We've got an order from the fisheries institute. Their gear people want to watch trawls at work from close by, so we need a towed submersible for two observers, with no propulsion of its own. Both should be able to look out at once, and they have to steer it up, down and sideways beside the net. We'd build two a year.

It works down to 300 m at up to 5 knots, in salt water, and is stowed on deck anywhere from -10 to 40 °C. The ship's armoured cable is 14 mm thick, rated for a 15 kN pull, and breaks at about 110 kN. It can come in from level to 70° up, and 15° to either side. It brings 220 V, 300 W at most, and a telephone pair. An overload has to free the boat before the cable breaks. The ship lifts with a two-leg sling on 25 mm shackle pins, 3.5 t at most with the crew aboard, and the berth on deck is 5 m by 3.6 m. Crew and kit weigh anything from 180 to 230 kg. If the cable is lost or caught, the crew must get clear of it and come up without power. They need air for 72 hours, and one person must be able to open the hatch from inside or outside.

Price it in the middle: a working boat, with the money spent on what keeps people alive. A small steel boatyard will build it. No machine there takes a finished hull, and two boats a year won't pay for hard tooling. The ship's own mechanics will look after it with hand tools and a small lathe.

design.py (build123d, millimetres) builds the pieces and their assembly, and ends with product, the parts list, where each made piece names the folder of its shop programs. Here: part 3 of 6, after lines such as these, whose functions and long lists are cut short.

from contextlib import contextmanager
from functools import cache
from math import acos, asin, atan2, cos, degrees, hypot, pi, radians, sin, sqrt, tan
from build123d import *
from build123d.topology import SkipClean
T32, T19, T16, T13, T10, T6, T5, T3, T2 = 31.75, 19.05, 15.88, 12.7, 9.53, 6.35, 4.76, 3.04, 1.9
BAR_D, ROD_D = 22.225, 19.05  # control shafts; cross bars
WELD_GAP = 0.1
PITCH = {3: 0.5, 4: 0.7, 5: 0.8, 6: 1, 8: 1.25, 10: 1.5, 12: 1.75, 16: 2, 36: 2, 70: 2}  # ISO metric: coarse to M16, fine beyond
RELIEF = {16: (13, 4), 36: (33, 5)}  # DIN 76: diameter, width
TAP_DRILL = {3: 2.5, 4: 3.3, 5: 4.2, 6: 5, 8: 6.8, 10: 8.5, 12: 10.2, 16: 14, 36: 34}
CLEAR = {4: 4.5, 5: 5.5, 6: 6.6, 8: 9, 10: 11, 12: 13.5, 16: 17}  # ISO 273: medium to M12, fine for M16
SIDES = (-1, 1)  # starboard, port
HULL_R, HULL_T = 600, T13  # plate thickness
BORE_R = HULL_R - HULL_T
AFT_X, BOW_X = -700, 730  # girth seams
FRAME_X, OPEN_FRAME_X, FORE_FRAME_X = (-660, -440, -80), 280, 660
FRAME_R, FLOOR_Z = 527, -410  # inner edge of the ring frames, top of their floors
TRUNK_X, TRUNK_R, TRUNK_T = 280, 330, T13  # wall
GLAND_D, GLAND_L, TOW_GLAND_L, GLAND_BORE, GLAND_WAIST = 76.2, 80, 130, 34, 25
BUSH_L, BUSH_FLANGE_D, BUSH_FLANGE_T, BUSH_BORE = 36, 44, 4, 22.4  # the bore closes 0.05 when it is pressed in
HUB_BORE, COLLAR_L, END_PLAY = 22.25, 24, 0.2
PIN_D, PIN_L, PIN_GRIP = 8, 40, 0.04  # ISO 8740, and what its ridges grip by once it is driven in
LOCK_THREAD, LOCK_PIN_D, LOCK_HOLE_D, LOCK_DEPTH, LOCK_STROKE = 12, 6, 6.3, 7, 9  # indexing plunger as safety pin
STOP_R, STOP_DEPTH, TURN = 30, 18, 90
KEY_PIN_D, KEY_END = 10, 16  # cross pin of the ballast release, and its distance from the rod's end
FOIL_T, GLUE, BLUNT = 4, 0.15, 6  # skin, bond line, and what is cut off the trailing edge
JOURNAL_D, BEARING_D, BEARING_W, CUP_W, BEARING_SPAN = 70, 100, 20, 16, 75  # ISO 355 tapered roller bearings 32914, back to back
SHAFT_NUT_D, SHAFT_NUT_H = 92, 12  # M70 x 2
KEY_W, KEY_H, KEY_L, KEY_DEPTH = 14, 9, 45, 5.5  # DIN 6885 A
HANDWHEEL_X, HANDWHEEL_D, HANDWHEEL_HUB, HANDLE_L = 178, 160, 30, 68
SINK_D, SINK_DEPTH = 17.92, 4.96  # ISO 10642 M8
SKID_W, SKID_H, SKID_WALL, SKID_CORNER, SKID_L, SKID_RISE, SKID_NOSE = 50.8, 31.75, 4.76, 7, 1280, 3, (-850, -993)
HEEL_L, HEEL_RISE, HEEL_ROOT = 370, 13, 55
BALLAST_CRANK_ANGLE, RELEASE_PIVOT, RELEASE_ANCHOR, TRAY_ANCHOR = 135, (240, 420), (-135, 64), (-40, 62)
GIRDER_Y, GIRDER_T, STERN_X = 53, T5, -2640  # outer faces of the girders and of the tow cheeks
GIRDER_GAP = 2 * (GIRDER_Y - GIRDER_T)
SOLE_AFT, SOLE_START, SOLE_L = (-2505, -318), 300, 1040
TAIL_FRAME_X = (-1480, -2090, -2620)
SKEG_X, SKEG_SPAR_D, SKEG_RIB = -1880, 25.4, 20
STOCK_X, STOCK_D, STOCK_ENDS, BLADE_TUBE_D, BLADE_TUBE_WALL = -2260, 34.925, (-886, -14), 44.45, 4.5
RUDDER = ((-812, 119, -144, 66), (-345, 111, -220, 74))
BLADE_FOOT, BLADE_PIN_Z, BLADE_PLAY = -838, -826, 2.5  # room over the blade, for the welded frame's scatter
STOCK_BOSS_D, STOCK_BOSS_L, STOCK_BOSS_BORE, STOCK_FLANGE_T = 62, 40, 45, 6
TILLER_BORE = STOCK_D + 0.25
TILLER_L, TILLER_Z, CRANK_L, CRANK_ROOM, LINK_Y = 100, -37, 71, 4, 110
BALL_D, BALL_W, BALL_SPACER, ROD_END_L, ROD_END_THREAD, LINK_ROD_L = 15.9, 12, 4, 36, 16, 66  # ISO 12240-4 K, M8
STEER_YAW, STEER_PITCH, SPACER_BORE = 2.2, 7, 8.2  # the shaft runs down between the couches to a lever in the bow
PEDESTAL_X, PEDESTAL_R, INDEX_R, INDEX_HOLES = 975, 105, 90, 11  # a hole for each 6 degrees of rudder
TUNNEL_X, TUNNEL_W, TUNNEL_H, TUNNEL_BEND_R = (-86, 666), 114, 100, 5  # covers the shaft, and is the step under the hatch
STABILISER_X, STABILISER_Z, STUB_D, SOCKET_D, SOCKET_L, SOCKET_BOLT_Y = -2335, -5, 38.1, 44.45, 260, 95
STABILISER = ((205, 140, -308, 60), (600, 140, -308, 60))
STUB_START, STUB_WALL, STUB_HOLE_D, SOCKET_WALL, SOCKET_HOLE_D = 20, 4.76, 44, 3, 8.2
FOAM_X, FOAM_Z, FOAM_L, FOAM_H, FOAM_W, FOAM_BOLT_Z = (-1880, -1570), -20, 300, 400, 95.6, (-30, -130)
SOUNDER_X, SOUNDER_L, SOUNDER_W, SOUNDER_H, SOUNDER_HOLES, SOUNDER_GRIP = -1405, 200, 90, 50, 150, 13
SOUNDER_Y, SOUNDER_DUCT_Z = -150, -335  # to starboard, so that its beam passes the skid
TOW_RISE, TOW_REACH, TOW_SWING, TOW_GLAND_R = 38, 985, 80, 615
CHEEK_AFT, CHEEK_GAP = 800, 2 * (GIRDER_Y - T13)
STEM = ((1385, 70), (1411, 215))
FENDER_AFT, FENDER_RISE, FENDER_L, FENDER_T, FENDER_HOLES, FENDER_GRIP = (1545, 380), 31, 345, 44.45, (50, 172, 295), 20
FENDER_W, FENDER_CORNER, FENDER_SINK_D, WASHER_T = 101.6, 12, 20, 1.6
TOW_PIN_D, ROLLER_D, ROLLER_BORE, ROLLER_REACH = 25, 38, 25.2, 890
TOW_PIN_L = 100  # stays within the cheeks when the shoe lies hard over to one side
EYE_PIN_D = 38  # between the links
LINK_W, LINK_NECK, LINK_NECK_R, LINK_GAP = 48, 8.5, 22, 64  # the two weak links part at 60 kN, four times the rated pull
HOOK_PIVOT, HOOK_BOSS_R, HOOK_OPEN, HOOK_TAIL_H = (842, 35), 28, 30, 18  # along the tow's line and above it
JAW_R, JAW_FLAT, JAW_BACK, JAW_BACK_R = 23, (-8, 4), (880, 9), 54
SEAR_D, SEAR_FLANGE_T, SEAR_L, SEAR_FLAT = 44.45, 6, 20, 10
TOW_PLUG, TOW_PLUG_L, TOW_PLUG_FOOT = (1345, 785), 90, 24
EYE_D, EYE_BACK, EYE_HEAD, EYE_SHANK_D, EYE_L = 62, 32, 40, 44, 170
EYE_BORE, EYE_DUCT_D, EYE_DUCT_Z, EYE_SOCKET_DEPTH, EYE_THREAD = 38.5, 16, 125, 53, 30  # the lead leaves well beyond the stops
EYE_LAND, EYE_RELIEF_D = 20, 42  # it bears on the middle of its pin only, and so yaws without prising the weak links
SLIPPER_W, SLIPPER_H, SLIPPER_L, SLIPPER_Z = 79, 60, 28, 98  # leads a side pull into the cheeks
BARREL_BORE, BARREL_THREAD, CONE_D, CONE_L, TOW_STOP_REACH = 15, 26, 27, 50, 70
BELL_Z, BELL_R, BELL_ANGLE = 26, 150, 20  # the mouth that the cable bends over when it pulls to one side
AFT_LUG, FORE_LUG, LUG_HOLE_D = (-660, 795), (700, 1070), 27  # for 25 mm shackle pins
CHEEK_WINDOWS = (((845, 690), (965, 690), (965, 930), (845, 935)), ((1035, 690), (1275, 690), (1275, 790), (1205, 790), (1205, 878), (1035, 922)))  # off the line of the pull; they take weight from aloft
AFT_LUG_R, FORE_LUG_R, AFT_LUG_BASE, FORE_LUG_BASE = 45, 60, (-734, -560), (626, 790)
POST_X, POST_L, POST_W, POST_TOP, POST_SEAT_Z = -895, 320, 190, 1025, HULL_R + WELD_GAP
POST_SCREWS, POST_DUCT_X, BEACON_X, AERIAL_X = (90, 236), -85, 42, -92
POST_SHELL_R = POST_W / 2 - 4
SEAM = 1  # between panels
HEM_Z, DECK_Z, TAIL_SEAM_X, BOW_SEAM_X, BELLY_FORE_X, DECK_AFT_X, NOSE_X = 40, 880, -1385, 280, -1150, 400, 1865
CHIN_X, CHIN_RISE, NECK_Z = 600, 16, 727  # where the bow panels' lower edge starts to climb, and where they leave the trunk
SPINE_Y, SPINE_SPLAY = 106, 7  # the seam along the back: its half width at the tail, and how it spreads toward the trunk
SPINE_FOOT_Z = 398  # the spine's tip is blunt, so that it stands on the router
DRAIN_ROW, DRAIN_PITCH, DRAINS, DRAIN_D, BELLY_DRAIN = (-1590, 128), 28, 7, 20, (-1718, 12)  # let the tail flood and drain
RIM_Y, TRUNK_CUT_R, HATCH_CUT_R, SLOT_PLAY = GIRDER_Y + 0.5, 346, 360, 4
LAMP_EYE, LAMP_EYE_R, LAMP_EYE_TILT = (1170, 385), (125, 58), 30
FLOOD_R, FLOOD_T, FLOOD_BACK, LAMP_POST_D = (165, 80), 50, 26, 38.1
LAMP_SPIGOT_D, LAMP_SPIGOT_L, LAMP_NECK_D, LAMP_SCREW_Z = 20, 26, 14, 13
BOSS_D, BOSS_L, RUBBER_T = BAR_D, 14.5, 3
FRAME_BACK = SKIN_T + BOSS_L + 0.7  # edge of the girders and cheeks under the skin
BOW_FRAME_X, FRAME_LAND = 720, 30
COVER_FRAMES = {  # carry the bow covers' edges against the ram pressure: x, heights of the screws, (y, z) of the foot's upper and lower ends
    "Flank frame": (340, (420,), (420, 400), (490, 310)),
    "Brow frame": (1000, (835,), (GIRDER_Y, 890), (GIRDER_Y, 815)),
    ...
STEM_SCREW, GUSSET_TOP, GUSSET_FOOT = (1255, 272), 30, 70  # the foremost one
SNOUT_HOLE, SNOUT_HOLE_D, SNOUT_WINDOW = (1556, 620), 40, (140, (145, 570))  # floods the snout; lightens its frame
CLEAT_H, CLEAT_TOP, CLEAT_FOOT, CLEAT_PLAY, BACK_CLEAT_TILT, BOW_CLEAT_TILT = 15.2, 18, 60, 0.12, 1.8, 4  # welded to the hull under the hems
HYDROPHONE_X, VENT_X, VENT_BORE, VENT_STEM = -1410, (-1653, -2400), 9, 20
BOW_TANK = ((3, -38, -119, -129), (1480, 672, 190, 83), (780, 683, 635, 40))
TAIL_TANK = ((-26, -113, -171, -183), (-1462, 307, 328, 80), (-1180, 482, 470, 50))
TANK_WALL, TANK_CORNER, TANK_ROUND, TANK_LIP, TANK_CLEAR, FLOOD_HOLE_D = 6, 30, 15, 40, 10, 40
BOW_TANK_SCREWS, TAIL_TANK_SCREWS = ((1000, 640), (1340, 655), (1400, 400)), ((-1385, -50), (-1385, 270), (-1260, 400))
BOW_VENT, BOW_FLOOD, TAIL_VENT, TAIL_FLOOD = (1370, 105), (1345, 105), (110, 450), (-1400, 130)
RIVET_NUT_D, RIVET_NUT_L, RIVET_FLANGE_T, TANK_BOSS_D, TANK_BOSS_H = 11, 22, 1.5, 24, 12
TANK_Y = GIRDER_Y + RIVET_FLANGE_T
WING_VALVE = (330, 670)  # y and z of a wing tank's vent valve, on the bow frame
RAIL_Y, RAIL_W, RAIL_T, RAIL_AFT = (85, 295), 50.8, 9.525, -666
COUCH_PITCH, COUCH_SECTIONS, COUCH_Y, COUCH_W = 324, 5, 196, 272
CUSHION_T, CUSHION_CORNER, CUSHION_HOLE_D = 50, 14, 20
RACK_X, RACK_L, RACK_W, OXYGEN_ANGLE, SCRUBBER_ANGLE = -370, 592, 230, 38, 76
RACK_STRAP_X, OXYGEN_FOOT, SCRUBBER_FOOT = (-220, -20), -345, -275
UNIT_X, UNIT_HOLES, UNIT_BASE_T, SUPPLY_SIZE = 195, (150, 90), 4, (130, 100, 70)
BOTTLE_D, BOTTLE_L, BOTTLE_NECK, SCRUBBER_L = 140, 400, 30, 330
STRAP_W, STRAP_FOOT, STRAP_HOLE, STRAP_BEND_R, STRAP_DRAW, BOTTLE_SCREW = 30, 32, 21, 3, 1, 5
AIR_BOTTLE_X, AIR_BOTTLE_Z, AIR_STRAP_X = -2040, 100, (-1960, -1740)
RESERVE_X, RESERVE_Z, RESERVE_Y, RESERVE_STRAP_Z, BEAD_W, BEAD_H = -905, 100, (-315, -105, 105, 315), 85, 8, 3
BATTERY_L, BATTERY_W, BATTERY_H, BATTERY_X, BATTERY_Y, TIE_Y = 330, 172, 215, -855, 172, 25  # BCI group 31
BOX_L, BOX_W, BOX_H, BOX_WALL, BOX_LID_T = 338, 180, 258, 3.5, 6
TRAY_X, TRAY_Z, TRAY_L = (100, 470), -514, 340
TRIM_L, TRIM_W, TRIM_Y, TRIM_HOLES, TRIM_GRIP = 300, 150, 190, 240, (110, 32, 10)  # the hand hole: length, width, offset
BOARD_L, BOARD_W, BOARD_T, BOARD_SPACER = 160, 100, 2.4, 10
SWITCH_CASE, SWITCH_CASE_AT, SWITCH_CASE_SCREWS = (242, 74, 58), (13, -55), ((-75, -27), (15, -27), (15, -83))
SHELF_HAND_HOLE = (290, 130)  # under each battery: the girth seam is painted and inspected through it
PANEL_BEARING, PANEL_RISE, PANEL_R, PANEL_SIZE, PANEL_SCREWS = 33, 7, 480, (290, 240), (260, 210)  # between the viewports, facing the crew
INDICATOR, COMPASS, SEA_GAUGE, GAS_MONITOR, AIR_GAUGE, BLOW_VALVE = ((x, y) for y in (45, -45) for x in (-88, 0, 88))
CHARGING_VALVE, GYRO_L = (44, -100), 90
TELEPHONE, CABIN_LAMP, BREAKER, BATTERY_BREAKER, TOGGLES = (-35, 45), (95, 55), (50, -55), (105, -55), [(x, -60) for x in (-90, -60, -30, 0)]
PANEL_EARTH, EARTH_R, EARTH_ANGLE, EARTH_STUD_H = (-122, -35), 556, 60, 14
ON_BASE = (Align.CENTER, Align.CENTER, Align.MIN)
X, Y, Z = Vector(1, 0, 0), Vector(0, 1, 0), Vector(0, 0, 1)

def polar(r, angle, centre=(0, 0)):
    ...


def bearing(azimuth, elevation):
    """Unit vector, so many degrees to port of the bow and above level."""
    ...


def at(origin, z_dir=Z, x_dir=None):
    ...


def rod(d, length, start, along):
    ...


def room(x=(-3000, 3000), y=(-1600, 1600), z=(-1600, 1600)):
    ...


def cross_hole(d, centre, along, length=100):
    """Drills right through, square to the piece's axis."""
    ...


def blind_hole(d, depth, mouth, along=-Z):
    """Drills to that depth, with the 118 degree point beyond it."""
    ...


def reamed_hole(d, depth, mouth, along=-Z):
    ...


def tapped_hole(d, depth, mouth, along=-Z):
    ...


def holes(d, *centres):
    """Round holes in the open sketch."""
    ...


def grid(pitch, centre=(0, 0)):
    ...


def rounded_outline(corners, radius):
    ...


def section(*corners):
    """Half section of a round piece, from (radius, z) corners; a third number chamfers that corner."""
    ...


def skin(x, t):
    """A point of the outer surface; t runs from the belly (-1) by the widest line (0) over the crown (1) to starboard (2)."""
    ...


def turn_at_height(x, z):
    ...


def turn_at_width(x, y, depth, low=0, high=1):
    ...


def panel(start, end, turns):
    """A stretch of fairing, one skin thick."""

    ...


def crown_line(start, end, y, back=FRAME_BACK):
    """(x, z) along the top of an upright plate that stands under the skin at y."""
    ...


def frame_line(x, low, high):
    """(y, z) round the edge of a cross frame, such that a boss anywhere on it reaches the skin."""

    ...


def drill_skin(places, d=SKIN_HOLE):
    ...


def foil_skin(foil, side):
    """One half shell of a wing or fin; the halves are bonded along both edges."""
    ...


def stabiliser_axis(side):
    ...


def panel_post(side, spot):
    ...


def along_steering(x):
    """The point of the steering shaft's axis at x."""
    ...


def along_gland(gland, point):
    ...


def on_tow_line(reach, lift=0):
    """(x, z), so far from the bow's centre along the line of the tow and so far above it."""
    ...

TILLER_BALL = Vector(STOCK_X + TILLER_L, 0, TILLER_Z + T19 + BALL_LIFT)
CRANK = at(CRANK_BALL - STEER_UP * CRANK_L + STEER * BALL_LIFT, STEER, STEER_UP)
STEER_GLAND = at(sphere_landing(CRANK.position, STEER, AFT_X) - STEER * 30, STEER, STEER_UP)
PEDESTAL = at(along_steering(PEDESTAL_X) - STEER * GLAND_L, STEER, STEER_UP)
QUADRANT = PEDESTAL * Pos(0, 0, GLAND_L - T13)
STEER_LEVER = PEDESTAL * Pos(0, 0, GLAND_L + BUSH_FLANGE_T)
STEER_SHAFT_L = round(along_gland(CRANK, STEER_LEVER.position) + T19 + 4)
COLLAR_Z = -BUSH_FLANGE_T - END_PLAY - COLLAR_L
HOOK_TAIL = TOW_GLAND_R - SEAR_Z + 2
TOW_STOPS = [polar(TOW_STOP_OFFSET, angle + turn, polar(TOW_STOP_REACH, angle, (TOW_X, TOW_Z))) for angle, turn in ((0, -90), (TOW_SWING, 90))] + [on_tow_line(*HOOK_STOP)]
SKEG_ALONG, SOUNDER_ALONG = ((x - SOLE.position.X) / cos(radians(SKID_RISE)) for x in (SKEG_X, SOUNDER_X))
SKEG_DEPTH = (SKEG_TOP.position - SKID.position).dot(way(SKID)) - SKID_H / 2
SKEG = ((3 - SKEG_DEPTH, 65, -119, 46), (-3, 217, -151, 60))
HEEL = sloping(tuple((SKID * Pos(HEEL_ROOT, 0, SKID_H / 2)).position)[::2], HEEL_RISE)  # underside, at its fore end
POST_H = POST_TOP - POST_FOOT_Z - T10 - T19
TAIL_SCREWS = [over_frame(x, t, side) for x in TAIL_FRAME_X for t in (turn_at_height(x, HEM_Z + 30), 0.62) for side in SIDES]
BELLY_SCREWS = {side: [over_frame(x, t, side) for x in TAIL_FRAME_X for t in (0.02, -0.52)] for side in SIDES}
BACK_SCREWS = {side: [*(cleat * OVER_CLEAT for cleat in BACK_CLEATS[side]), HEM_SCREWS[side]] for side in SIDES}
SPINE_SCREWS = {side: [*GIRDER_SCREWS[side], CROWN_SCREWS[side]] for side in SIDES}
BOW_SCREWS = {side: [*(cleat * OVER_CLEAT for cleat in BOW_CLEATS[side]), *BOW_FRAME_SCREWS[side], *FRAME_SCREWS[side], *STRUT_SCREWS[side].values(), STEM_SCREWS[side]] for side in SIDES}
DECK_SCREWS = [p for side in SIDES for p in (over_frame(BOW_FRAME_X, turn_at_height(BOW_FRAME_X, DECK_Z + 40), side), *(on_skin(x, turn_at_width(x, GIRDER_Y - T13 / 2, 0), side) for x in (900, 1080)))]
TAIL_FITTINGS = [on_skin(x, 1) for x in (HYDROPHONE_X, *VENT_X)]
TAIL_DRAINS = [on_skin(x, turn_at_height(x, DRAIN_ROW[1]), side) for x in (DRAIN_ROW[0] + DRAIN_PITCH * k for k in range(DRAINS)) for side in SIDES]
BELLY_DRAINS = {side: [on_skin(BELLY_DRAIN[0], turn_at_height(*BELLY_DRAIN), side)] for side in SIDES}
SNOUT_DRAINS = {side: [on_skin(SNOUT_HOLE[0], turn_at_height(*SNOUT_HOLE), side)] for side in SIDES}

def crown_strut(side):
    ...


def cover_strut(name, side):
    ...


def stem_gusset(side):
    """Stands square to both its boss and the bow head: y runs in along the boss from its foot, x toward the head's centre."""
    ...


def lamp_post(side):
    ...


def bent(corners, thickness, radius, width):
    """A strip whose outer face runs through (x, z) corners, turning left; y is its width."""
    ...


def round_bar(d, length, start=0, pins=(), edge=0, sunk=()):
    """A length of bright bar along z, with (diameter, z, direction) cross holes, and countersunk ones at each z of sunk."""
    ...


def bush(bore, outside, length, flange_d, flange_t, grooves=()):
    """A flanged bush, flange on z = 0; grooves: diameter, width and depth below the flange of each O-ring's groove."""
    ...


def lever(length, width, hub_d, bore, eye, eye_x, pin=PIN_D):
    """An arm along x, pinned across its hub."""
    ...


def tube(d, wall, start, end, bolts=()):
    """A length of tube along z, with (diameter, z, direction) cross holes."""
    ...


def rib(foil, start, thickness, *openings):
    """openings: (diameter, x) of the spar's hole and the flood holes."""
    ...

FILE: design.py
def make_heel():
    eye = (STOCK_X - HEEL.position.X) / cos(radians(HEEL_RISE)) - T10 / 2 * tan(radians(HEEL_RISE))
    with BuildPart() as heel:
        with BuildSketch() as outline:
            Polygon((0, -18), (0, 18), (eye, 46), (-HEEL_L, 10), (-HEEL_L, -10), (eye, -46), align=None)
            fillet([v for v in outline.vertices() if abs(v.Y) > 40], 200)
            with Locations((eye, 0)):
                Ellipse((STOCK_BOSS_D / cos(radians(HEEL_RISE)) + T10 * tan(radians(HEEL_RISE))) / 2 + WELD_GAP, STOCK_BOSS_D / 2 + 0.4, mode=Mode.SUBTRACT)
        extrude(amount=T10)
    return heel.part


# ---------------------------------------------------------------- tail frame
def strap_holes(stations, z, diameter):
    return [(x, z + side * (diameter / 2 + STRAP_HOLE)) for x in stations for side in SIDES]


def make_tail_girder():
    top, gland = crown_line(STERN_X + 10, -1100, GIRDER_Y - GIRDER_T / 2, FRAME_BACK - 0.2), STEER_GLAND.position
    with BuildPart() as girder:
        with BuildSketch():
            with BuildLine():
                Spline(*top)
                Polyline(top[-1], (-1100, 0), polar(1400, -SKID_RISE, SOLE_AFT), SOLE_AFT, (-2590, -135), (STERN_X + 10, -118), top[0])
            make_face()
            holes(2 * sqrt(HULL_R**2 - (GIRDER_GAP / 2) ** 2) + WELD_GAP, (AFT_X, 0))
            with Locations((gland.X, gland.Z)):
                RectangleRounded(90, 90, 20, mode=Mode.SUBTRACT)  # clears the steering gland
            with Locations((TILLER_BALL.X - 10, TILLER_BALL.Z - 8)):
                RectangleRounded(90, 90, 15, mode=Mode.SUBTRACT)  # the drag link and the tiller swing through
            holes(SOCKET_D + 2 * WELD_GAP, (STABILISER_X, STABILISER_Z))
            holes(130, (-2240, 140), (-2490, 70))
            holes(70, (-1530, 245))  # for the air hoses
            holes(24, (SOUNDER_X, SOUNDER_DUCT_Z))
            holes(CLEAR[8], *TAIL_TANK_SCREWS)
            holes(CLEAR[10], *((x, z) for x in FOAM_X for z in FOAM_BOLT_Z))
            holes(BOTTLE_SCREW, *strap_holes(AIR_STRAP_X, AIR_BOTTLE_Z, BOTTLE_D))
        extrude(amount=GIRDER_T)
    return girder.part


def make_sole_plate():
    with BuildPart() as sole:
        with BuildSketch():
            Rectangle(SOLE_L, GIRDER_GAP - WELD_GAP, align=(Align.MIN, Align.CENTER))
            holes(SKEG_SPAR_D + 2 * WELD_GAP, (SKEG_ALONG, 0))
            holes(20, (SKEG_ALONG + 100, 0))  # vents the skeg
        extrude(amount=T6)
    return sole.part


def make_sounder_shelf():
    """Stands out from the starboard girder's foot."""
    with BuildPart() as shelf:
        with BuildSketch():
            SlotOverall(SOUNDER_L, SOUNDER_W)
            Rectangle(SOUNDER_L, -SOUNDER_Y - GIRDER_Y, align=(Align.CENTER, Align.MIN))
            holes(20, (0, 0))
            holes(6, *((side * SOUNDER_HOLES / 2, 0) for side in SIDES))
        extrude(amount=T6)
    return shelf.part


def tail_frame(x, *openings):
    """Half of a cross frame; openings: (diameter, centre)."""
    edge = frame_line(x, turn_at_width(x, GIRDER_Y, FRAME_BACK, -1, 0), turn_at_width(x, GIRDER_Y, FRAME_BACK))
    with BuildPart() as frame:
        with BuildSketch():
            with BuildLine():
                Spline(*edge)
                Line(edge[-1], edge[0])
            make_face()
            for d, centre in openings:
                holes(d, centre)
        extrude(amount=T5)
    return frame.part


def steering_hole(x, d):
    return d, tuple(along_steering(x))[1:]


def make_fore_tail_frame():
    return tail_frame(TAIL_FRAME_X[0], steering_hole(TAIL_FRAME_X[0], 32), (150, (150, 110)), (70, (190, -50)), (60, (110, 255)))


def make_mid_tail_frame():
    return tail_frame(TAIL_FRAME_X[1], steering_hole(TAIL_FRAME_X[1], GLAND_D + 1.5), (90, (115, 70)))


def make_transom():
    return tail_frame(TAIL_FRAME_X[2], steering_hole(TAIL_FRAME_X[2], 32), (40, (100, 70)))


def make_skeg_spar():
    return round_bar(SKEG_SPAR_D, SKEG_DEPTH + 16, -SKEG_DEPTH)


def make_skeg_foot_rib():
    return rib(SKEG, SKEG[0][0] + SKEG_RIB, T5, (SKEG_SPAR_D + 2 * WELD_GAP, 0), (10, -32))


def make_skeg_head_rib():
    return rib(SKEG, SKEG[1][0] - SKEG_RIB - T5, T5, (SKEG_SPAR_D + 2 * WELD_GAP, 0), (24, 100))


def make_port_skeg_skin():
    return foil_skin(SKEG, 1)


def make_starboard_skeg_skin():
    return foil_skin(SKEG, -1)


def make_stabiliser_socket():
    return tube(SOCKET_D, SOCKET_WALL, -SOCKET_L / 2, SOCKET_L / 2, [(SOCKET_HOLE_D, side * SOCKET_BOLT_Y, Y) for side in SIDES])


def make_stabiliser_spar():
    return tube(STUB_D, STUB_WALL, STUB_START, STABILISER[1][0] - 1, [(SOCKET_HOLE_D, SOCKET_BOLT_Y, Y)])


def make_stabiliser_rib():
    return rib(STABILISER, STABILISER[0][0], T6, (STUB_D + 2 * WELD_GAP, 0), (12, -130))


def make_stabiliser_skin():
    return foil_skin(STABILISER, 1)


# ---------------------------------------------------------------- rudder and steering
def make_stock_bridge():
    with BuildPart() as bridge:
        with BuildSketch():
            Rectangle(90, GIRDER_GAP - WELD_GAP)
            holes(STOCK_BOSS_D + 2 * WELD_GAP, (0, 0))
        extrude(amount=T6)
    return bridge.part


def make_stock_boss(spare=0):
    bore = STOCK_BOSS_BORE / 2 - spare
    with BuildPart() as boss:
        revolve(section((bore, -STOCK_BOSS_L, 0.5 + spare), (STOCK_BOSS_D / 2, -STOCK_BOSS_L, 1), (STOCK_BOSS_D / 2, 0, 1), (bore, 0, 1 + spare)), Axis.Z)
    return boss.part


def make_stock_bush():
    """Tiller or blade stands over its flange, and keeps it in when the cold eases its fit."""
    return bush(STOCK_D + 0.3, STOCK_BOSS_BORE + 0.08, STOCK_BOSS_L - 2, 58, STOCK_FLANGE_T)


def make_rudder_stock():
    return round_bar(STOCK_D, STOCK_ENDS[1] - STOCK_ENDS[0], STOCK_ENDS[0], [(KEY_PIN_D, z, Y) for z in (BLADE_PIN_Z, TILLER_Z + T19 / 2)], edge=1)


def make_rudder_tube():
    return tube(BLADE_TUBE_D, BLADE_TUBE_WALL, BLADE_FOOT, RUDDER[1][0], [(KEY_PIN_D, BLADE_PIN_Z, Y)])


def make_rudder_foot_rib():
    return rib(RUDDER, RUDDER[0][0], T5, (BLADE_TUBE_D + 2 * WELD_GAP, 0), (16, 62), (14, -60))


def make_rudder_head_rib():
    return rib(RUDDER, RUDDER[1][0] - T5, T5, (BLADE_TUBE_D + 2 * WELD_GAP, 0), (16, 60), (16, -80))


def make_port_rudder_skin():
    return foil_skin(RUDDER, 1)


def make_starboard_rudder_skin():
    return foil_skin(RUDDER, -1)


def make_tiller():
    return lever(TILLER_L, 24, 58, TILLER_BORE, 8, TILLER_L, KEY_PIN_D)


def make_steering_crank():
    return lever(CRANK_L, 24, BUSH_FLANGE_D, HUB_BORE, 8, CRANK_L)


def make_ball_spacer():
    with BuildPart() as spacer:
        revolve(section((SPACER_BORE / 2, 0), (6, 0), (6, BALL_SPACER), (SPACER_BORE / 2, BALL_SPACER)), Axis.Z)
    return spacer.part


def make_steering_shaft():
    pins = [T19 / 2, along_gland(CRANK, PEDESTAL.position) + COLLAR_Z + COLLAR_L / 2, along_gland(CRANK, STEER_LEVER.position) + T19 / 2]
    return round_bar(BAR_D, STEER_SHAFT_L, -2, edge=1, sunk=pins)


def make_pedestal():
    """Square to the steering shaft, x up; its foot follows the bow head, and the lever's plunger drops into its holes."""
    centre = (QUADRANT.inverse() * Pos(BOW_X, 0, 0)).position
    with BuildPart() as plate:
        with BuildSketch():
            Circle(PEDESTAL_R)
            Rectangle(200, 2 * PEDESTAL_R, align=(Align.MAX, Align.CENTER))
            with Locations((centre.X, centre.Y)):
                Circle(sqrt(BORE_R**2 - (T13 - centre.Z) ** 2) - WELD_GAP, mode=Mode.INTERSECT)
            holes(GLAND_D + 2 * WELD_GAP, (0, 0))
            holes(LOCK_HOLE_D, *(polar(INDEX_R, TURN * (k / (INDEX_HOLES - 1) - 0.5)) for k in range(INDEX_HOLES)))
        extrude(amount=T13)
    return plate.part


def make_tunnel():
    """A channel, drawn lying on its back."""
    half = TUNNEL_W / 2
    return bent([(-half, TUNNEL_H), (-half, 0), (half, 0), (half, TUNNEL_H)], T3, TUNNEL_BEND_R, TUNNEL_X[1] - TUNNEL_X[0])

# ---------------------------------------------------------------- tow gear
def make_tow_cheek():
    windows = [rounded_outline(corners, 20) for corners in CHEEK_WINDOWS]
    top, nose = crown_line(CHEEK_AFT, 1700, GIRDER_Y - T13 / 2), polar(FENDER_L, FENDER_RISE, FENDER_AFT)
    with BuildPart() as cheek:
        with BuildSketch():
            with BuildLine():
                Spline(*top)
                Polyline(top[-1], polar(22, FENDER_RISE + 90, nose), nose, FENDER_AFT, STEM[1], STEM[0], (BOW_X, STEM[0][1]), (CHEEK_AFT, 300), top[0])
            make_face()
            holes(2 * sqrt(HULL_R**2 - (CHEEK_GAP / 2) ** 2) + WELD_GAP, (BOW_X, 0))
            SlotCenterPoint(on_tow_line(ROLLER_REACH + 199), on_tow_line(ROLLER_REACH - 1), TOW_PIN_D + 0.6, mode=Mode.SUBTRACT)  # the released pins run out here
            holes(TOW_PIN_D, on_tow_line(*HOOK_PIVOT))
            holes(ROD_D + 2 * WELD_GAP, *TOW_STOPS)
            holes(130, (1230, 420), (1150, 575))
            add(windows, mode=Mode.SUBTRACT)
            holes(CLEAR[8], TOW_PLUG, *BOW_TANK_SCREWS)
        extrude(amount=T13)
    return cheek.part


def make_tow_stop():
    return round_bar(ROD_D, 2 * GIRDER_Y, -GIRDER_Y)


def make_tow_hook(spare=0):
    """Drawn along the line of the tow. Its jaw is flat and square to the pull, which passes 35 under the pivot and so throws it open up to a friction of 0.6 (0.44 if the roller has seized); its tail bears a sixth of the pull."""
    (lip, throat), face = JAW_FLAT, ROLLER_REACH + ROLLER_D / 2
    middle, under, top = face - JAW_R, SEAR_D / 2, JAW_BACK[1] + JAW_BACK_R
    with BuildPart() as hook:
        with BuildSketch() as outline:
            with Locations(JAW_BACK):
                Circle(JAW_BACK_R)
            Polygon((JAW_BACK[0], top), (JAW_BACK[0], throat), (face, throat), (face, lip), (face + top, lip), (face + top, top), align=None, mode=Mode.INTERSECT)
            with Locations(HOOK_PIVOT):
                Circle(HOOK_BOSS_R)
            Polygon((HOOK_TAIL, under), (JAW_BACK[0], under), (JAW_BACK[0], top), (HOOK_PIVOT[0], top), (HOOK_TAIL, under + HOOK_TAIL_H), align=None)
            holes(2 * JAW_R, (middle, throat))
            fillet(outline.vertices().sort_by_distance((face, lip, 0))[0], 4)
            holes(ROLLER_D - 2 * spare, HOOK_PIVOT)
        extrude(amount=T16)
    return hook.part


def tow_roller(length, grip=0):
    bore, outside = ROLLER_BORE / 2, (ROLLER_D + grip) / 2
    return turned((bore, -length / 2, 0.5), (outside, -length / 2, 0.5), (outside, length / 2, 0.5), (bore, length / 2, 0.5))


def make_hook_hub():
    return tow_roller(CHEEK_GAP - 1, 0.06)


def make_tow_roller():
    return tow_roller(LINK_GAP - 0.6)


def make_weak_link():
    """Along x from the roller's pin to the eye's."""
    length = TOW_REACH - ROLLER_REACH
    with BuildPart() as link:
        with BuildSketch() as outline:
            SlotCenterPoint((length / 2, 0), (0, 0), LINK_W)
            holes(2 * LINK_NECK_R, *((length / 2, side * (LINK_NECK / 2 + LINK_NECK_R)) for side in SIDES))
            fillet([v for v in outline.vertices() if 1 < v.X < length - 1], 3)
            holes(TOW_PIN_D, (0, 0), (length, 0))
        extrude(amount=T6)
    return link.part


def make_tow_pin():
    with BuildPart() as pin:
        revolve(section((0, -TOW_PIN_L / 2), (TOW_PIN_D / 2 + 0.02, -TOW_PIN_L / 2, 1), (TOW_PIN_D / 2 + 0.02, TOW_PIN_L / 2, 1), (0, TOW_PIN_L / 2)), Axis.Z)
    return pin.part


def make_eye_pin():
    """Thick between the links, so that it stays straight until they part; its ends fit links and slots as the roller's pin does."""
    end, thick, half, step = TOW_PIN_D / 2 + 0.02, EYE_PIN_D / 2, TOW_PIN_L / 2, LINK_GAP / 2 - 0.3
    return turned((0, -half), (end, -half, 1), (end, -step), (thick, -step, 0.5), (thick, step, 0.5), (end, step), (end, half, 1), (0, half))


def make_tow_eye():
    """Along z from the pivot; the cable's cores leave it unloaded through the side hole."""
    with BuildPart() as eye:
        revolve(section((0, -EYE_BACK), (EYE_D / 2, -EYE_BACK, 10), (EYE_D / 2, EYE_HEAD), (EYE_SHANK_D / 2, EYE_HEAD + 15), (EYE_SHANK_D / 2, EYE_L, 1), (0, EYE_L)), Axis.Z)
        cross_hole(EYE_BORE, (0, 0, 0), Y)
        for side in SIDES:
            blind_hole(EYE_RELIEF_D, (EYE_D - EYE_LAND) / 2, Y * (side * EYE_D / 2), Y * -side)
        cross_hole(PIN_D, (0, 0, SLIPPER_Z), X)
        blind_hole(TAP_DRILL[36], EYE_SOCKET_DEPTH, (0, 0, EYE_L))
        add(rod(36, EYE_THREAD, (0, 0, EYE_L), -Z), mode=Mode.SUBTRACT)
        add(rod(EYE_DUCT_D, EYE_D, (0, 0, EYE_DUCT_Z), X), mode=Mode.SUBTRACT)
    return eye.part


def make_slipper():
    """Pinned on the eye's shank, it slides between the cheeks."""
    with BuildPart() as slipper:
        Box(SLIPPER_H, SLIPPER_W, SLIPPER_L)
        cross_hole(EYE_SHANK_D + 0.5, (0, 0, 0), Z)
        cross_hole(PIN_D + 0.2, (0, 0, 0), X)
    return slipper.part


def threaded_end(d, length):
    """Corners of a thread that stands out below z = 0, with its chamfer and relief."""
    neck, width = RELIEF[d]
    return (d / 2, -length, 0.7 * PITCH[d]), (d / 2, -width), (neck / 2, -width), (neck / 2, 0)


def make_cable_barrel():
    """The cable's armour is broomed out and potted in its cone, which wedges under the pull, and leaves by a bell mouth; M36 x 2 into the eye."""
    bore, outside = BARREL_BORE / 2, EYE_SHANK_D / 2
    centre = (bore + BELL_R, BELL_Z)
    end = polar(BELL_R, 180 - BELL_ANGLE, centre)[1]
    blank = section((CONE_D / 2, -BARREL_THREAD), *threaded_end(36, BARREL_THREAD), (outside, 0, 1), (outside, end, 1), (bore, end), (bore, CONE_L - BARREL_THREAD))
    with BuildSketch(Plane.XZ) as bell:
        with BuildLine():
            arc = CenterArc(centre, BELL_R, 180, -BELL_ANGLE)
            Polyline(arc @ 1, (0, end), (0, BELL_Z), arc @ 0)
        make_face()
    with BuildPart() as barrel:
        revolve(blank, Axis.Z)
        revolve(bell.sketch, Axis.Z, mode=Mode.SUBTRACT)
        chamfer(barrel.edges().group_by(Axis.Z)[-1].sort_by(SortBy.LENGTH)[0], 1.5)
    return barrel.part


def make_fender_plate():
    with BuildPart() as plate:
        with BuildSketch():
            Rectangle(FENDER_L - 20, CHEEK_GAP - WELD_GAP, align=(Align.MIN, Align.CENTER))
            holes(8, *((x, 0) for x in FENDER_HOLES))
        extrude(amount=T10)
    return plate.part


def make_fender():
    with BuildPart() as fender:
        with BuildSketch(Plane.YZ):
            RectangleRounded(FENDER_W, FENDER_T, FENDER_CORNER, align=(Align.CENTER, Align.MAX))
        extrude(amount=FENDER_L)
        with Locations(*(at((x, 0, -FENDER_T), -Z) for x in FENDER_HOLES)):
            CounterBoreHole(CLEAR[8] / 2, FENDER_SINK_D / 2, FENDER_T - FENDER_GRIP)
    return fender.part


# ---------------------------------------------------------------- post
def make_post_web():
    with BuildPart() as web:
        with BuildSketch():
            Polygon((POST_X - 130, POST_SEAT_Z), (POST_X - 130, 400), (POST_X + 50, 400), (POST_X + 50, POST_SEAT_Z), align=None)
            holes(2 * HULL_R, (AFT_X, 0))
        extrude(amount=T10)
    return web.part


def post_plate(screw_d):
    with BuildPart() as plate:
        with BuildSketch():
            SlotOverall(POST_L, POST_W)
            RectangleRounded(POST_SCREWS[0] + 30, POST_SCREWS[1] + 30, 15)
            holes(screw_d, *grid(POST_SCREWS))
            holes(44, (POST_DUCT_X, -32), (POST_DUCT_X, 32))
        extrude(amount=T10)
    return plate.part


def make_post_seat():
    return post_plate(8)


def make_post_foot():
    return post_plate(CLEAR[8])


def make_post_shell():
    with BuildPart() as shell:
        with BuildSketch():
            SlotCenterToCenter(POST_L - POST_W, 2 * POST_SHELL_R)
            SlotCenterToCenter(POST_L - POST_W, 2 * (POST_SHELL_R - T3), mode=Mode.SUBTRACT)
        extrude(amount=POST_H)
    return shell.part


def make_post_cap():
    with BuildPart() as cap:
        with BuildSketch():
            SlotOverall(POST_L - 4, POST_W - 4)
            holes(16, (BEACON_X, 0), (AERIAL_X, 0))
            holes(10, (AERIAL_X - 40, 0))  # lets the air out
        extrude(amount=T19)
    return cap.part


# ---------------------------------------------------------------- fairings
ARCH, FLANK = (0, 0.5, 1, 1.5, 2), (-1, -0.5, 0, 0.5, 1)


def back_cutouts(keep):
    """What the trunk, the aft lug and the post pass through, and all but the port side's outer (1) or inner (-1) part."""
    with BuildSketch() as openings:
        with Locations((TRUNK_X, 0)):
            Circle(TRUNK_CUT_R)
        with Locations((POST_X, 0)):
            SlotOverall(POST_L + 2, POST_W + 2)
        with Locations((sum(AFT_LUG_BASE) / 2 - 10, 0)):
            SlotOverall(220, T19 + 2 * SLOT_PLAY)
        with Locations(Pos(TAIL_SEAM_X, SPINE_Y) * Rot(0, 0, SPINE_SPLAY) * Pos(0, keep * (GLUE - HULL_R) / 2)):
            Rectangle(4000, HULL_R)
    return openings.sketch


def deck_cutouts():
    with BuildSketch() as openings:
        with Locations((TRUNK_X, 0)):
            Circle(HATCH_CUT_R)
        with Locations((FORE_LUG[0], 0)):
            SlotOverall(2 * (FORE_LUG_BASE[1] - FORE_LUG[0]) + 30, T19 + 2 * SLOT_PLAY)
    return openings.sketch


def bow_cutouts():
    """Seen from the side: the corner at the trunk, and the lamp's eye."""
    with BuildSketch() as openings:
        Polygon((BOW_SEAM_X - 50, NECK_Z - 50), (BOW_SEAM_X + 200, NECK_Z + 200), (BOW_SEAM_X - 50, NECK_Z + 200), align=None)
        with Locations(LAMP_EYE):
            Ellipse(*LAMP_EYE_R, rotation=LAMP_EYE_TILT)
    return openings.sketch


def make_tail_cover():
    shell = panel(STERN_X, TAIL_SEAM_X - SEAM, ARCH)
    with BuildPart() as cover:
        add(shell)
        add(room(z=(HEM_Z, HULL_R)), mode=Mode.INTERSECT)
        drill_skin(TAIL_SCREWS)
        drill_skin(TAIL_FITTINGS, CLEAR[16])
        drill_skin(TAIL_DRAINS, DRAIN_D)
    return cover.part


def back_cover(keep, screws):
    """The bonded pair of each side comes off sideways, and lays the penetrators open while the hatch stays on."""
    shell, openings = panel(TAIL_SEAM_X, BOW_SEAM_X - SEAM, ARCH[:3]), back_cutouts(keep)
    with BuildPart() as cover:
        add(shell)
        add(room(y=(SEAM / 2, 1600), z=(HEM_Z if keep > 0 else SPINE_FOOT_Z, 1600)), mode=Mode.INTERSECT)
        extrude(openings, 1600, mode=Mode.SUBTRACT)
        drill_skin(screws)
    return cover.part


@cache
def make_port_back_cover():
    return back_cover(1, BACK_SCREWS[1])


@cache
def make_port_spine_cover():
    return back_cover(-1, SPINE_SCREWS[1])


def make_deck():
    shell, openings = panel(DECK_AFT_X, 1440, (0.55, 1, 1.45)), deck_cutouts()
    with BuildPart() as deck:
        add(shell)
        add(room(z=(DECK_Z, 1600)), mode=Mode.INTERSECT)
        extrude(openings, 1600, mode=Mode.SUBTRACT)
        drill_skin(DECK_SCREWS)
    return deck.part


@cache
def make_port_bow_cover():
    shell, openings = panel(BOW_SEAM_X, NOSE_X, FLANK), Plane.XZ * bow_cutouts()
    with BuildPart() as cover:
        add(shell)
        add(room(y=(RIM_Y, 1600), z=(HEM_Z, DECK_Z - SEAM)), mode=Mode.INTERSECT)
        split(bisect_by=Plane((CHIN_X, 0, HEM_Z), z_dir=bearing(0, 90 + CHIN_RISE)), keep=Keep.TOP)
        extrude(openings, 800, both=True, mode=Mode.SUBTRACT)
        drill_skin(BOW_SCREWS[1])
        drill_skin(SNOUT_DRAINS[1], SNOUT_HOLE_D)
    return cover.part


@cache
def make_port_belly_cover():
    shell = panel(STERN_X, BELLY_FORE_X, (-1, -0.5, 0, 0.3))
    with BuildPart() as cover:
        add(shell)
        add(room(y=(RIM_Y, 1600), z=(-1600, HEM_Z - SEAM)), mode=Mode.INTERSECT)
        add(rod(STUB_HOLE_D, 400, stabiliser_axis(1).position, Y), mode=Mode.SUBTRACT)
        drill_skin(BELLY_SCREWS[1])
        drill_skin(BELLY_DRAINS[1], DRAIN_D)
    return cover.part


def to_starboard(port_piece):
    with BuildPart() as piece:
        add(port_piece)
        mirror(about=Plane.XZ, mode=Mode.REPLACE)
    return piece.part


def make_starboard_bow_cover():
    return to_starboard(make_port_bow_cover())


def make_starboard_back_cover():
    return to_starboard(make_port_back_cover())


def make_starboard_spine_cover():
    return to_starboard(make_port_spine_cover())


def make_starboard_belly_cover():
    return to_starboard(make_port_belly_cover())


def make_bow_frame():
    edge = frame_line(BOW_FRAME_X, turn_at_height(BOW_FRAME_X, 400), turn_at_width(BOW_FRAME_X, T19 / 2, FRAME_BACK))
    with BuildPart() as frame:
        with BuildSketch():
            with BuildLine():
                Spline(*edge)
                Polyline(edge[-1], (T19 / 2, edge[0][1]), edge[0])
            make_face()
            holes(2 * HULL_R, (0, 0))
            holes(220, (170, 790))
            holes(100, (385, 570))
            holes(CLEAR[16], WING_VALVE)
        extrude(amount=T5)
    return frame.part


def cover_frame(name, *openings):
    """Stands on the hull or on a cheek, under the bosses of a bow cover's screws; openings: (diameter, centre)."""
    x, heights, upper, lower = COVER_FRAMES[name]
    low, high = (turn_at_height(x, z) for z in (heights[0], heights[-1]))
    edge = frame_line(x, *(t + end * FRAME_LAND * 1e-3 / (skin(x, t + 1e-3) - skin(x, t)).length for t, end in zip((low, high), SIDES)))
    with BuildPart() as frame:
        with BuildSketch():
            with BuildLine():
                Spline(*edge)
                Polyline(edge[-1], upper, lower, edge[0])
            make_face()
            if upper[0] > GIRDER_Y:
                holes(2 * HULL_R + WELD_GAP, (0, 0))
            for d, centre in openings:
                holes(d, centre)
        extrude(amount=T5)
    return frame.part


def make_flank_frame():
    return cover_frame("Flank frame")


def make_cheek_strut():
    return mitred_bar(BAR_D, *cover_strut("Cheek strut", 1)[1:], 6, 14)


def make_chin_strut():
    return mitred_bar(BAR_D, *cover_strut("Chin strut", 1)[1:], 6, 14)


def make_stem_gusset():
    centre = stem_gusset(1)[1]
    down = centre.normalized()
    landing, across = centre - down * (HULL_R - 10), Z.cross(down) * GUSSET_FOOT / 2
    with BuildPart() as gusset:
        with BuildSketch():
            Polygon((-GUSSET_TOP / 2, 0), (GUSSET_TOP / 2, 0), landing - across, landing + across, (-GUSSET_TOP / 2, GUSSET_TOP), align=None)
            holes(2 * HULL_R + WELD_GAP, centre)
        extrude(amount=T5)
    return gusset.part


def make_brow_frame():
    return cover_frame("Brow frame")


def make_temple_frame():
    return cover_frame("Temple frame")


def make_snout_frame():
    return cover_frame("Snout frame", SNOUT_WINDOW)


def make_nose_frame():
    return cover_frame("Nose frame")


def make_cover_boss():
    with BuildPart() as boss:
        revolve(section((3, 0), (BOSS_D / 2, 0), (BOSS_D / 2, BOSS_L), (3, BOSS_L)), Axis.Z)
    return boss.part


def cleat(tilt):
    """Its foot follows the hull; it is tapped from its top edge, which lies on the x axis."""
    with BuildPart() as plate:
        with BuildSketch():
            Polygon((-CLEAT_FOOT / 2, -20), (CLEAT_FOOT / 2, -20), (CLEAT_FOOT / 2, -10), (CLEAT_TOP / 2, 0), (-CLEAT_TOP / 2, 0), (-CLEAT_FOOT / 2, -10), align=None)
            holes(2 * HULL_R, polar(HULL_R + CLEAT_H, -90 - tilt))
        extrude(amount=T19)
        cross_hole(6, (0, 0, T19 / 2), Y)
    return plate.part


def make_back_cleat():
    return cleat(BACK_CLEAT_TILT)


def make_bow_cleat():
    return cleat(BOW_CLEAT_TILT)


def mitred_bar(d, length, mitre, thread=0, depth=0):
    """Tapped at z = 0; its foot is cut to lie on the face that it is welded to."""
    with BuildPart() as bar:
        Cylinder(d / 2, length + d, align=ON_BASE)
        split(bisect_by=Plane((0, 0, length), z_dir=bearing(0, mitre - 90)), keep=Keep.TOP)
        if thread:
            tapped_hole(thread, depth, (0, 0, 0), Z)
    return bar.part


def make_crown_strut():
    return mitred_bar(BAR_D, *crown_strut(1)[1:], 6, 14)


def make_lamp_post():
    """The lamp's spigot slides into it, is turned to suit the cover's eye, and is held by a screw in its neck."""
    bar = mitred_bar(LAMP_POST_D, *lamp_post(1)[1:])
    with BuildPart() as post:
        add(bar)
        reamed_hole(LAMP_SPIGOT_D, LAMP_SPIGOT_L + 2, (0, 0, 0), Z)
        add(rod(8, LAMP_POST_D, (0, 0, LAMP_SCREW_Z), X), mode=Mode.SUBTRACT)
    return post.part


def make_air_vent():
    with BuildPart() as vent:
        revolve(section((VENT_BORE / 2, -VENT_STEM), *threaded_end(16, VENT_STEM), (22, 0), (22, 10), (12, 32), (VENT_BORE / 2, 32)), Axis.Z)
    return vent.part


# ---------------------------------------------------------------- cabin, tanks and straps
COUCH_X = [RAIL_AFT + COUCH_PITCH * (k + 0.5) for k in range(COUCH_SECTIONS)]
COUCH_HOLES = [(0, y - COUCH_Y) for y in RAIL_Y]


def make_couch_rail():
    with BuildPart() as rail:
        Box(COUCH_PITCH * COUCH_SECTIONS, RAIL_W, RAIL_T, align=(Align.MIN, Align.CENTER, Align.MIN))
        with Locations(*((x - RAIL_AFT, 0, RAIL_T) for x in COUCH_X)):
            Hole(6 / 2)
    return rail.part


def make_couch_board():
    """Small enough to pass the hatch."""
    with BuildPart() as board:
        with BuildSketch():
            RectangleRounded(COUCH_PITCH - 4, COUCH_W, 12)
            holes(CLEAR[6], *COUCH_HOLES)
        extrude(amount=T5)
    return board.part


def make_cushion():
    with BuildPart() as cushion:
        with BuildSketch(Plane.YZ):
            RectangleRounded(COUCH_W - 6, CUSHION_T, CUSHION_CORNER, align=(Align.CENTER, Align.MIN))
        extrude(amount=COUCH_PITCH / 2 - 4, both=True)
        with Locations(*((*p, CUSHION_T) for p in COUCH_HOLES)):
            Hole(CUSHION_HOLE_D / 2)
    return cushion.part


def make_rack():
    with BuildPart() as plate:
        with BuildSketch():
            Rectangle(RACK_L, RACK_W)
            holes(BOTTLE_SCREW, *strap_holes(RACK_STRAP_X, 0, BOTTLE_D))
            holes(4, *grid(UNIT_HOLES, (UNIT_X, 0)))
        extrude(amount=T5)
    return plate.part


def strap(d, screw):
    """Stands just clear of its plate, so that the screws draw it tight on the vessel; the vessel lies along x."""
    r, foot = d / 2, d / 2 + STRAP_FOOT
    with BuildSketch(Plane.YZ) as profile:
        with BuildLine():
            for side in SIDES:
                FilletPolyline((side * foot, STRAP_DRAW), (side * r, STRAP_DRAW), (side * r, r), radius=STRAP_BEND_R + T2)
                FilletPolyline((side * foot, STRAP_DRAW + T2), (side * (r + T2), STRAP_DRAW + T2), (side * (r + T2), r), radius=STRAP_BEND_R)
                Line((side * foot, STRAP_DRAW), (side * foot, STRAP_DRAW + T2))
            for radius in (r, r + T2):
                CenterArc((0, r), radius, 0, 180)
        make_face()
    with BuildPart() as band:
        extrude(profile.sketch, STRAP_W / 2, both=True)
        add([rod(CLEAR[screw], 10, (*p, 0), Z) for p in strap_holes([0], 0, d)], mode=Mode.SUBTRACT)
    return band.part


def make_bottle_strap():
    return strap(BOTTLE_D, BOTTLE_SCREW)


def tank_section(headings, x, top, crown, shoulder, depth):
    """The side's radius is the one that closes it."""
    turns = (90, *headings, -270)
    widths = [sin(radians(a)) - sin(radians(b)) for a, b in zip(turns, turns[1:])]
    side = -(TANK_CORNER * (widths[0] + widths[4]) + crown * widths[1] + shoulder * widths[2]) / widths[3]
    with BuildSketch(Plane.YZ.offset(x)) as outline:
        with BuildLine():
            start = point = Vector(TANK_Y + depth, top)
            for radius, a, b in zip((TANK_CORNER, crown, shoulder, side, TANK_CORNER), turns, turns[1:]):
                point = JernArc(point, polar(1, a), radius - depth, b - a) @ 1
            Line(point, start)
        make_face()
    return outline.sketch


def head_room(head_x, end_x, depth):
    """What a tank that ends at end_x leaves free round the head about head_x."""
    out, reach = 1 if end_x > head_x else -1, abs(end_x - head_x) + TANK_CLEAR + depth
    with BuildSketch(Plane((head_x, 0, 0), x_dir=X * out, z_dir=Y * out)) as half:
        Circle(HULL_R + TANK_CLEAR + depth)
        with Locations((reach, 0)):
            Rectangle(2 * HULL_R, 4 * HULL_R, align=(Align.MAX, Align.CENTER))
        fillet([v for v in half.vertices() if abs(v.Y) < 1.5 * HULL_R and v.X < reach + 1], TANK_LIP - depth)
        split(bisect_by=Plane.XZ)
    with BuildPart() as free:
        revolve(half.sketch.rotate(Axis.X, 90), Axis.X)
    return free.part


@cache
def tank_body(tank, head_x, depth=0):
    """The port tank, so deep under its outer face; the inside shifts toward the wide end, which keeps the slanted walls as thick as the rest."""
    headings, far, near = tank
    out = 1 if far[0] > head_x else -1
    sections, free = [tank_section(headings, x - out * 0.3 * depth, *row, depth) for x, *row in (far, near)], head_room(head_x, near[0], depth)
    with BuildPart() as solid:
        loft(sections, ruled=True)
        add(free, mode=Mode.SUBTRACT)
        if depth:
            split(bisect_by=Plane((far[0] - out * depth, 0, 0), z_dir=X * -out))
        ends = [*solid.faces().filter_by(Plane.YZ), *solid.faces().filter_by(GeomType.SPHERE), *solid.faces().filter_by(GeomType.TORUS)]
        edges = [edge for face in ends for edge in face.edges()]
        fillet([edge for edge in edges if edges.count(edge) == 1], TANK_ROUND - depth)
    return solid.part


TANKS = {"bow": (BOW_TANK, BOW_X), "tail": (TAIL_TANK, AFT_X)}
TANK_SCREWS = {"bow": BOW_TANK_SCREWS, "tail": TAIL_TANK_SCREWS}


def tank_ports(which, side=1):
    """The places of its vent and its flood hole, z outward."""
    rays = {"bow": (((*BOW_VENT, 900), -Z), ((*BOW_FLOOD, 0), Z)), "tail": (((AFT_X, *TAIL_VENT), -X), ((*TAIL_FLOOD, -400), Z))}[which]
    hits = [tank_body(*TANKS[which]).find_intersection_points(Axis(*ray))[0] for ray in rays]
    return [at(Vector(p.X, side * p.Y, p.Z), Vector(n.X, side * n.Y, n.Z)) for p, n in hits]


@cache
def port_tank(which):
    outer, inner, (vent, flood) = tank_body(*TANKS[which]), tank_body(*TANKS[which], TANK_WALL), tank_ports(which)
    with BuildPart() as tank:
        add(outer)
        add(inner, mode=Mode.SUBTRACT)
        drill_skin([vent], TANK_BOSS_D)
        drill_skin([flood], FLOOD_HOLE_D)
        drill_skin([at((x, TANK_Y, z), -Y) for x, z in TANK_SCREWS[which]], RIVET_NUT_D)
    return tank.part


def make_port_bow_tank():
    return port_tank("bow")


def make_starboard_bow_tank():
    return to_starboard(port_tank("bow"))


def make_port_tail_tank():
    return port_tank("tail")


def make_starboard_tail_tank():
    return to_starboard(port_tank("tail"))


def make_reserve_rack():
    """Stands across the aft head, x up."""
    with BuildPart() as plate:
        with BuildSketch():
            Rectangle(RACK_W, 2 * HULL_R)
            with Locations((-RESERVE_Z, 0)):
                Circle(sqrt(BORE_R**2 - (RESERVE_X - T5 - AFT_X) ** 2) - WELD_GAP, mode=Mode.INTERSECT)
            holes(BOTTLE_SCREW, *(p for y in RESERVE_Y for p in strap_holes((-RESERVE_STRAP_Z, RESERVE_STRAP_Z), y, BOTTLE_D)))
        extrude(amount=T5)
    return plate.part


def make_battery_shelf():
    fore = FRAME_X[0] - T13 / 2
    with BuildPart() as shelf:
        with BuildSketch():
            with Locations((AFT_X, 0)):
                Circle(sqrt(BORE_R**2 - (FLOOR_Z - T6) ** 2) - WELD_GAP)
            with Locations((fore, 0)):
                Rectangle(600, 600, align=(Align.MAX, Align.CENTER), mode=Mode.INTERSECT)
            holes(20, (BATTERY_X, -TIE_Y), (BATTERY_X, TIE_Y))
            with Locations(*((BATTERY_X + 10, side * BATTERY_Y) for side in SIDES)):
                RectangleRounded(*SHELF_HAND_HOLE, 30, mode=Mode.SUBTRACT)
        extrude(amount=T6)
    return shelf.part


def make_battery_cradle():
    """The steering shaft passes between the two boxes."""
    with BuildPart() as cradle:
        with BuildSketch():
            RectangleRounded(BOX_L + 30, 2 * BATTERY_Y + BOX_W + 30, 20)
            with Locations((AFT_X - BATTERY_X, 0)):
                Circle(400, mode=Mode.INTERSECT)
            with Locations((0, -BATTERY_Y), (0, BATTERY_Y)):
                RectangleRounded(BOX_L + 0.6, BOX_W + 0.6, 6, mode=Mode.SUBTRACT)
            holes(8, (0, -TIE_Y), (0, TIE_Y))
        extrude(amount=T13)
    return cradle.part


TRIM_SCREWS = [(side * TRIM_HOLES / 2, 0) for side in SIDES]


def make_trim_tray():
    with BuildPart() as tray:
        with BuildSketch():
            Rectangle(TRAY_L, 2 * sqrt(BORE_R**2 - (TRAY_Z - T10) ** 2) - WELD_GAP)
            holes(100, (0, 0))
            holes(8, *grid((TRIM_HOLES, 2 * TRIM_Y)), TRAY_ANCHOR)
        extrude(amount=T10)
    return tray.part


def make_trim_weight():
    """6 kg; so many are taken on as the day's crew and kit call for. Each is laid the other way round, so that fingers get under it."""
    with BuildPart() as weight:
        with BuildSketch():
            RectangleRounded(TRIM_L, TRIM_W, 10)
            with Locations((0, TRIM_GRIP[2])):
                SlotOverall(*TRIM_GRIP[:2], mode=Mode.SUBTRACT)
            holes(CLEAR[10], *TRIM_SCREWS)
        extrude(amount=T19)
    return weight.part


def make_battery_clamp():
    with BuildPart() as clamp:
        with BuildSketch():
            SlotOverall(2 * BATTERY_Y + 80, 40, rotation=90)
            holes(CLEAR[8], (0, -TIE_Y), (0, TIE_Y))
        extrude(amount=T10)
    return clamp.part


def cabin_panel(*openings):
    with BuildPart() as plate:
        with BuildSketch():
            RectangleRounded(*PANEL_SIZE, 15)
            holes(CLEAR[6], *grid(PANEL_SCREWS))
            for d, centres in openings:
                holes(d, *centres)
        extrude(amount=T3)
    return plate.part


def make_switch_panel():
    return cabin_panel((CLEAR[16], [BREAKER, BATTERY_BREAKER, TELEPHONE, CABIN_LAMP]), (12.4, TOGGLES), (CLEAR[6], [PANEL_EARTH]), (CLEAR[4], SWITCH_CASE_SCREWS))


def make_instrument_panel():
    return cabin_panel((CLEAR[16], [INDICATOR, COMPASS, SEA_GAUGE, GAS_MONITOR, AIR_GAUGE, BLOW_VALVE, CHARGING_VALVE]))


def make_panel_post():
    return mitred_bar(ROD_D, *panel_post(1, grid(PANEL_SCREWS)[0])[1:], 6, 14)


def make_power_board():
    with BuildPart() as board:
        with BuildSketch():
            Rectangle(BOARD_L, BOARD_W)
            holes(4.3, *grid(UNIT_HOLES))
        extrude(amount=BOARD_T)
    return board.part


# ---------------------------------------------------------------- bought parts
def turned(*corners):
    with BuildPart() as part:
        revolve(section(*corners), Axis.Z)
    return part.part


def hexagon(flats, z=0):
    with BuildSketch(Plane.XY.offset(z)) as outline:
        RegularPolygon(flats / 2, 6, major_radius=False)
    return outline.sketch


def make_cap_screw(d, length):
    """ISO 4762"""
    head, key = {4: (7, 3), 5: (8.5, 4), 6: (10, 5), 8: (13, 6), 10: (16, 8), 12: (18, 10), 16: (24, 14)}[d]
    with BuildPart() as screw:
        revolve(section((0, -length), (d / 2, -length, 0.075 * d), (d / 2, 0), (head / 2, 0), (head / 2, d, 0.1 * d), (0, d)), Axis.Z)
        extrude(hexagon(key, d), -0.55 * d, mode=Mode.SUBTRACT)
    return screw.part


def make_button_screw(length):
    """ISO 7380 M6"""
    with BuildPart() as screw:
        revolve(section((0, -length), (3, -length, 0.6), (3, 0), (5.25, 0), (5.25, 0.6), (4.2, 2.1), (2.5, 3.3), (0, 3.3)), Axis.Z)
        extrude(hexagon(4, 3.3), -2.1, mode=Mode.SUBTRACT)
    return screw.part


def make_countersunk_screw(length):
    """ISO 10642 M8"""
    with BuildPart() as screw:
        revolve(section((0, -length), (4, -length, 0.8), (4, -SINK_DEPTH), (SINK_D / 2, 0), (0, 0)), Axis.Z)
        extrude(hexagon(5), -3.5, mode=Mode.SUBTRACT)
    return screw.part


def make_hex_bolt(d, length):
    """ISO 4017"""
    flats, height = {8: (13, 5.3), 10: (16, 6.4)}[d]
    with BuildPart() as bolt:
        extrude(hexagon(flats), height)
        revolve(section((0, -length), (d / 2, -length, 0.075 * d), (d / 2, 0), (0, 0)), Axis.Z)
    return bolt.part


def make_nut(d, flats, height, insert=0):
    with BuildPart() as nut:
        extrude(hexagon(flats), height)
        Cylinder(flats / 2 - 0.5, height + insert, align=ON_BASE)
        Cylinder(d / 2, height + insert, align=ON_BASE, mode=Mode.SUBTRACT)
    return nut.part


def make_threaded_rod(d, length):
    return round_bar(d, length, -length, edge=0.6)


def make_dowel(d, length):
    """ISO 2338"""
    return round_bar(d, length, edge=0.1 * d)


def make_grooved_pin(d, length):
    """ISO 8740"""
    return make_dowel(d + PIN_GRIP, length)  # without its three grooves


def make_o_ring(bore, cord):
    with BuildPart() as ring:
        Torus((bore + cord) / 2, cord / 2)
    return ring.part


def make_key():
    with BuildPart() as key:
        with BuildSketch():
            SlotOverall(KEY_L, KEY_W)
        extrude(amount=KEY_H)
    return key.part


def make_handwheel(d, bore, pin, handle=0):
    """DIN 950, three spokes, drilled for a cross pin; handle: the length of its revolving handle."""
    rim, rim_z = d / 2 - 9, HANDWHEEL_HUB
    with BuildPart() as wheel:
        Cylinder(BUSH_FLANGE_D / 2, HANDWHEEL_HUB, align=ON_BASE)
        with BuildSketch(Plane.XY.offset(rim_z - 3)):
            with PolarLocations(16, 3, 60):
                Rectangle(rim - 16, 14, align=(Align.MIN, Align.CENTER))
        extrude(amount=3.5, both=True)
        with Locations((0, 0, rim_z)):
            Torus(rim, 9, rotation=(0, 0, 10))
        if handle:
            add(rod(20, handle + 18, (*polar(rim, 120), rim_z - 12), Z))
        Cylinder(bore / 2, HANDWHEEL_HUB, align=ON_BASE, mode=Mode.SUBTRACT)
        cross_hole(pin, (0, 0, HANDWHEEL_HUB / 2), Y, 50)
    return wheel.part


def make_bearing_cup():
    """Its back face lies on z = 0."""
    return turned((44, 0), (BEARING_D / 2, 0, 1), (BEARING_D / 2, CUP_W), (47.5, CUP_W))


def make_bearing_cone():
    """With its rollers and cage."""
    return turned((JOURNAL_D / 2, 0.5), (44.05, 0.5), (47.45, CUP_W), (43, CUP_W), (43, BEARING_W), (JOURNAL_D / 2, BEARING_W, 1))

def make_shaft_nut():
    blank = turned((JOURNAL_D / 2, 0), (41, 0), (SHAFT_NUT_D / 2, 3), (SHAFT_NUT_D / 2, SHAFT_NUT_H), (JOURNAL_D / 2, SHAFT_NUT_H))
    with BuildPart() as nut:
        add(blank)
        with PolarLocations(SHAFT_NUT_D / 2, 4):
            Box(7, 8, 2 * SHAFT_NUT_H, mode=Mode.SUBTRACT)
    return nut.part
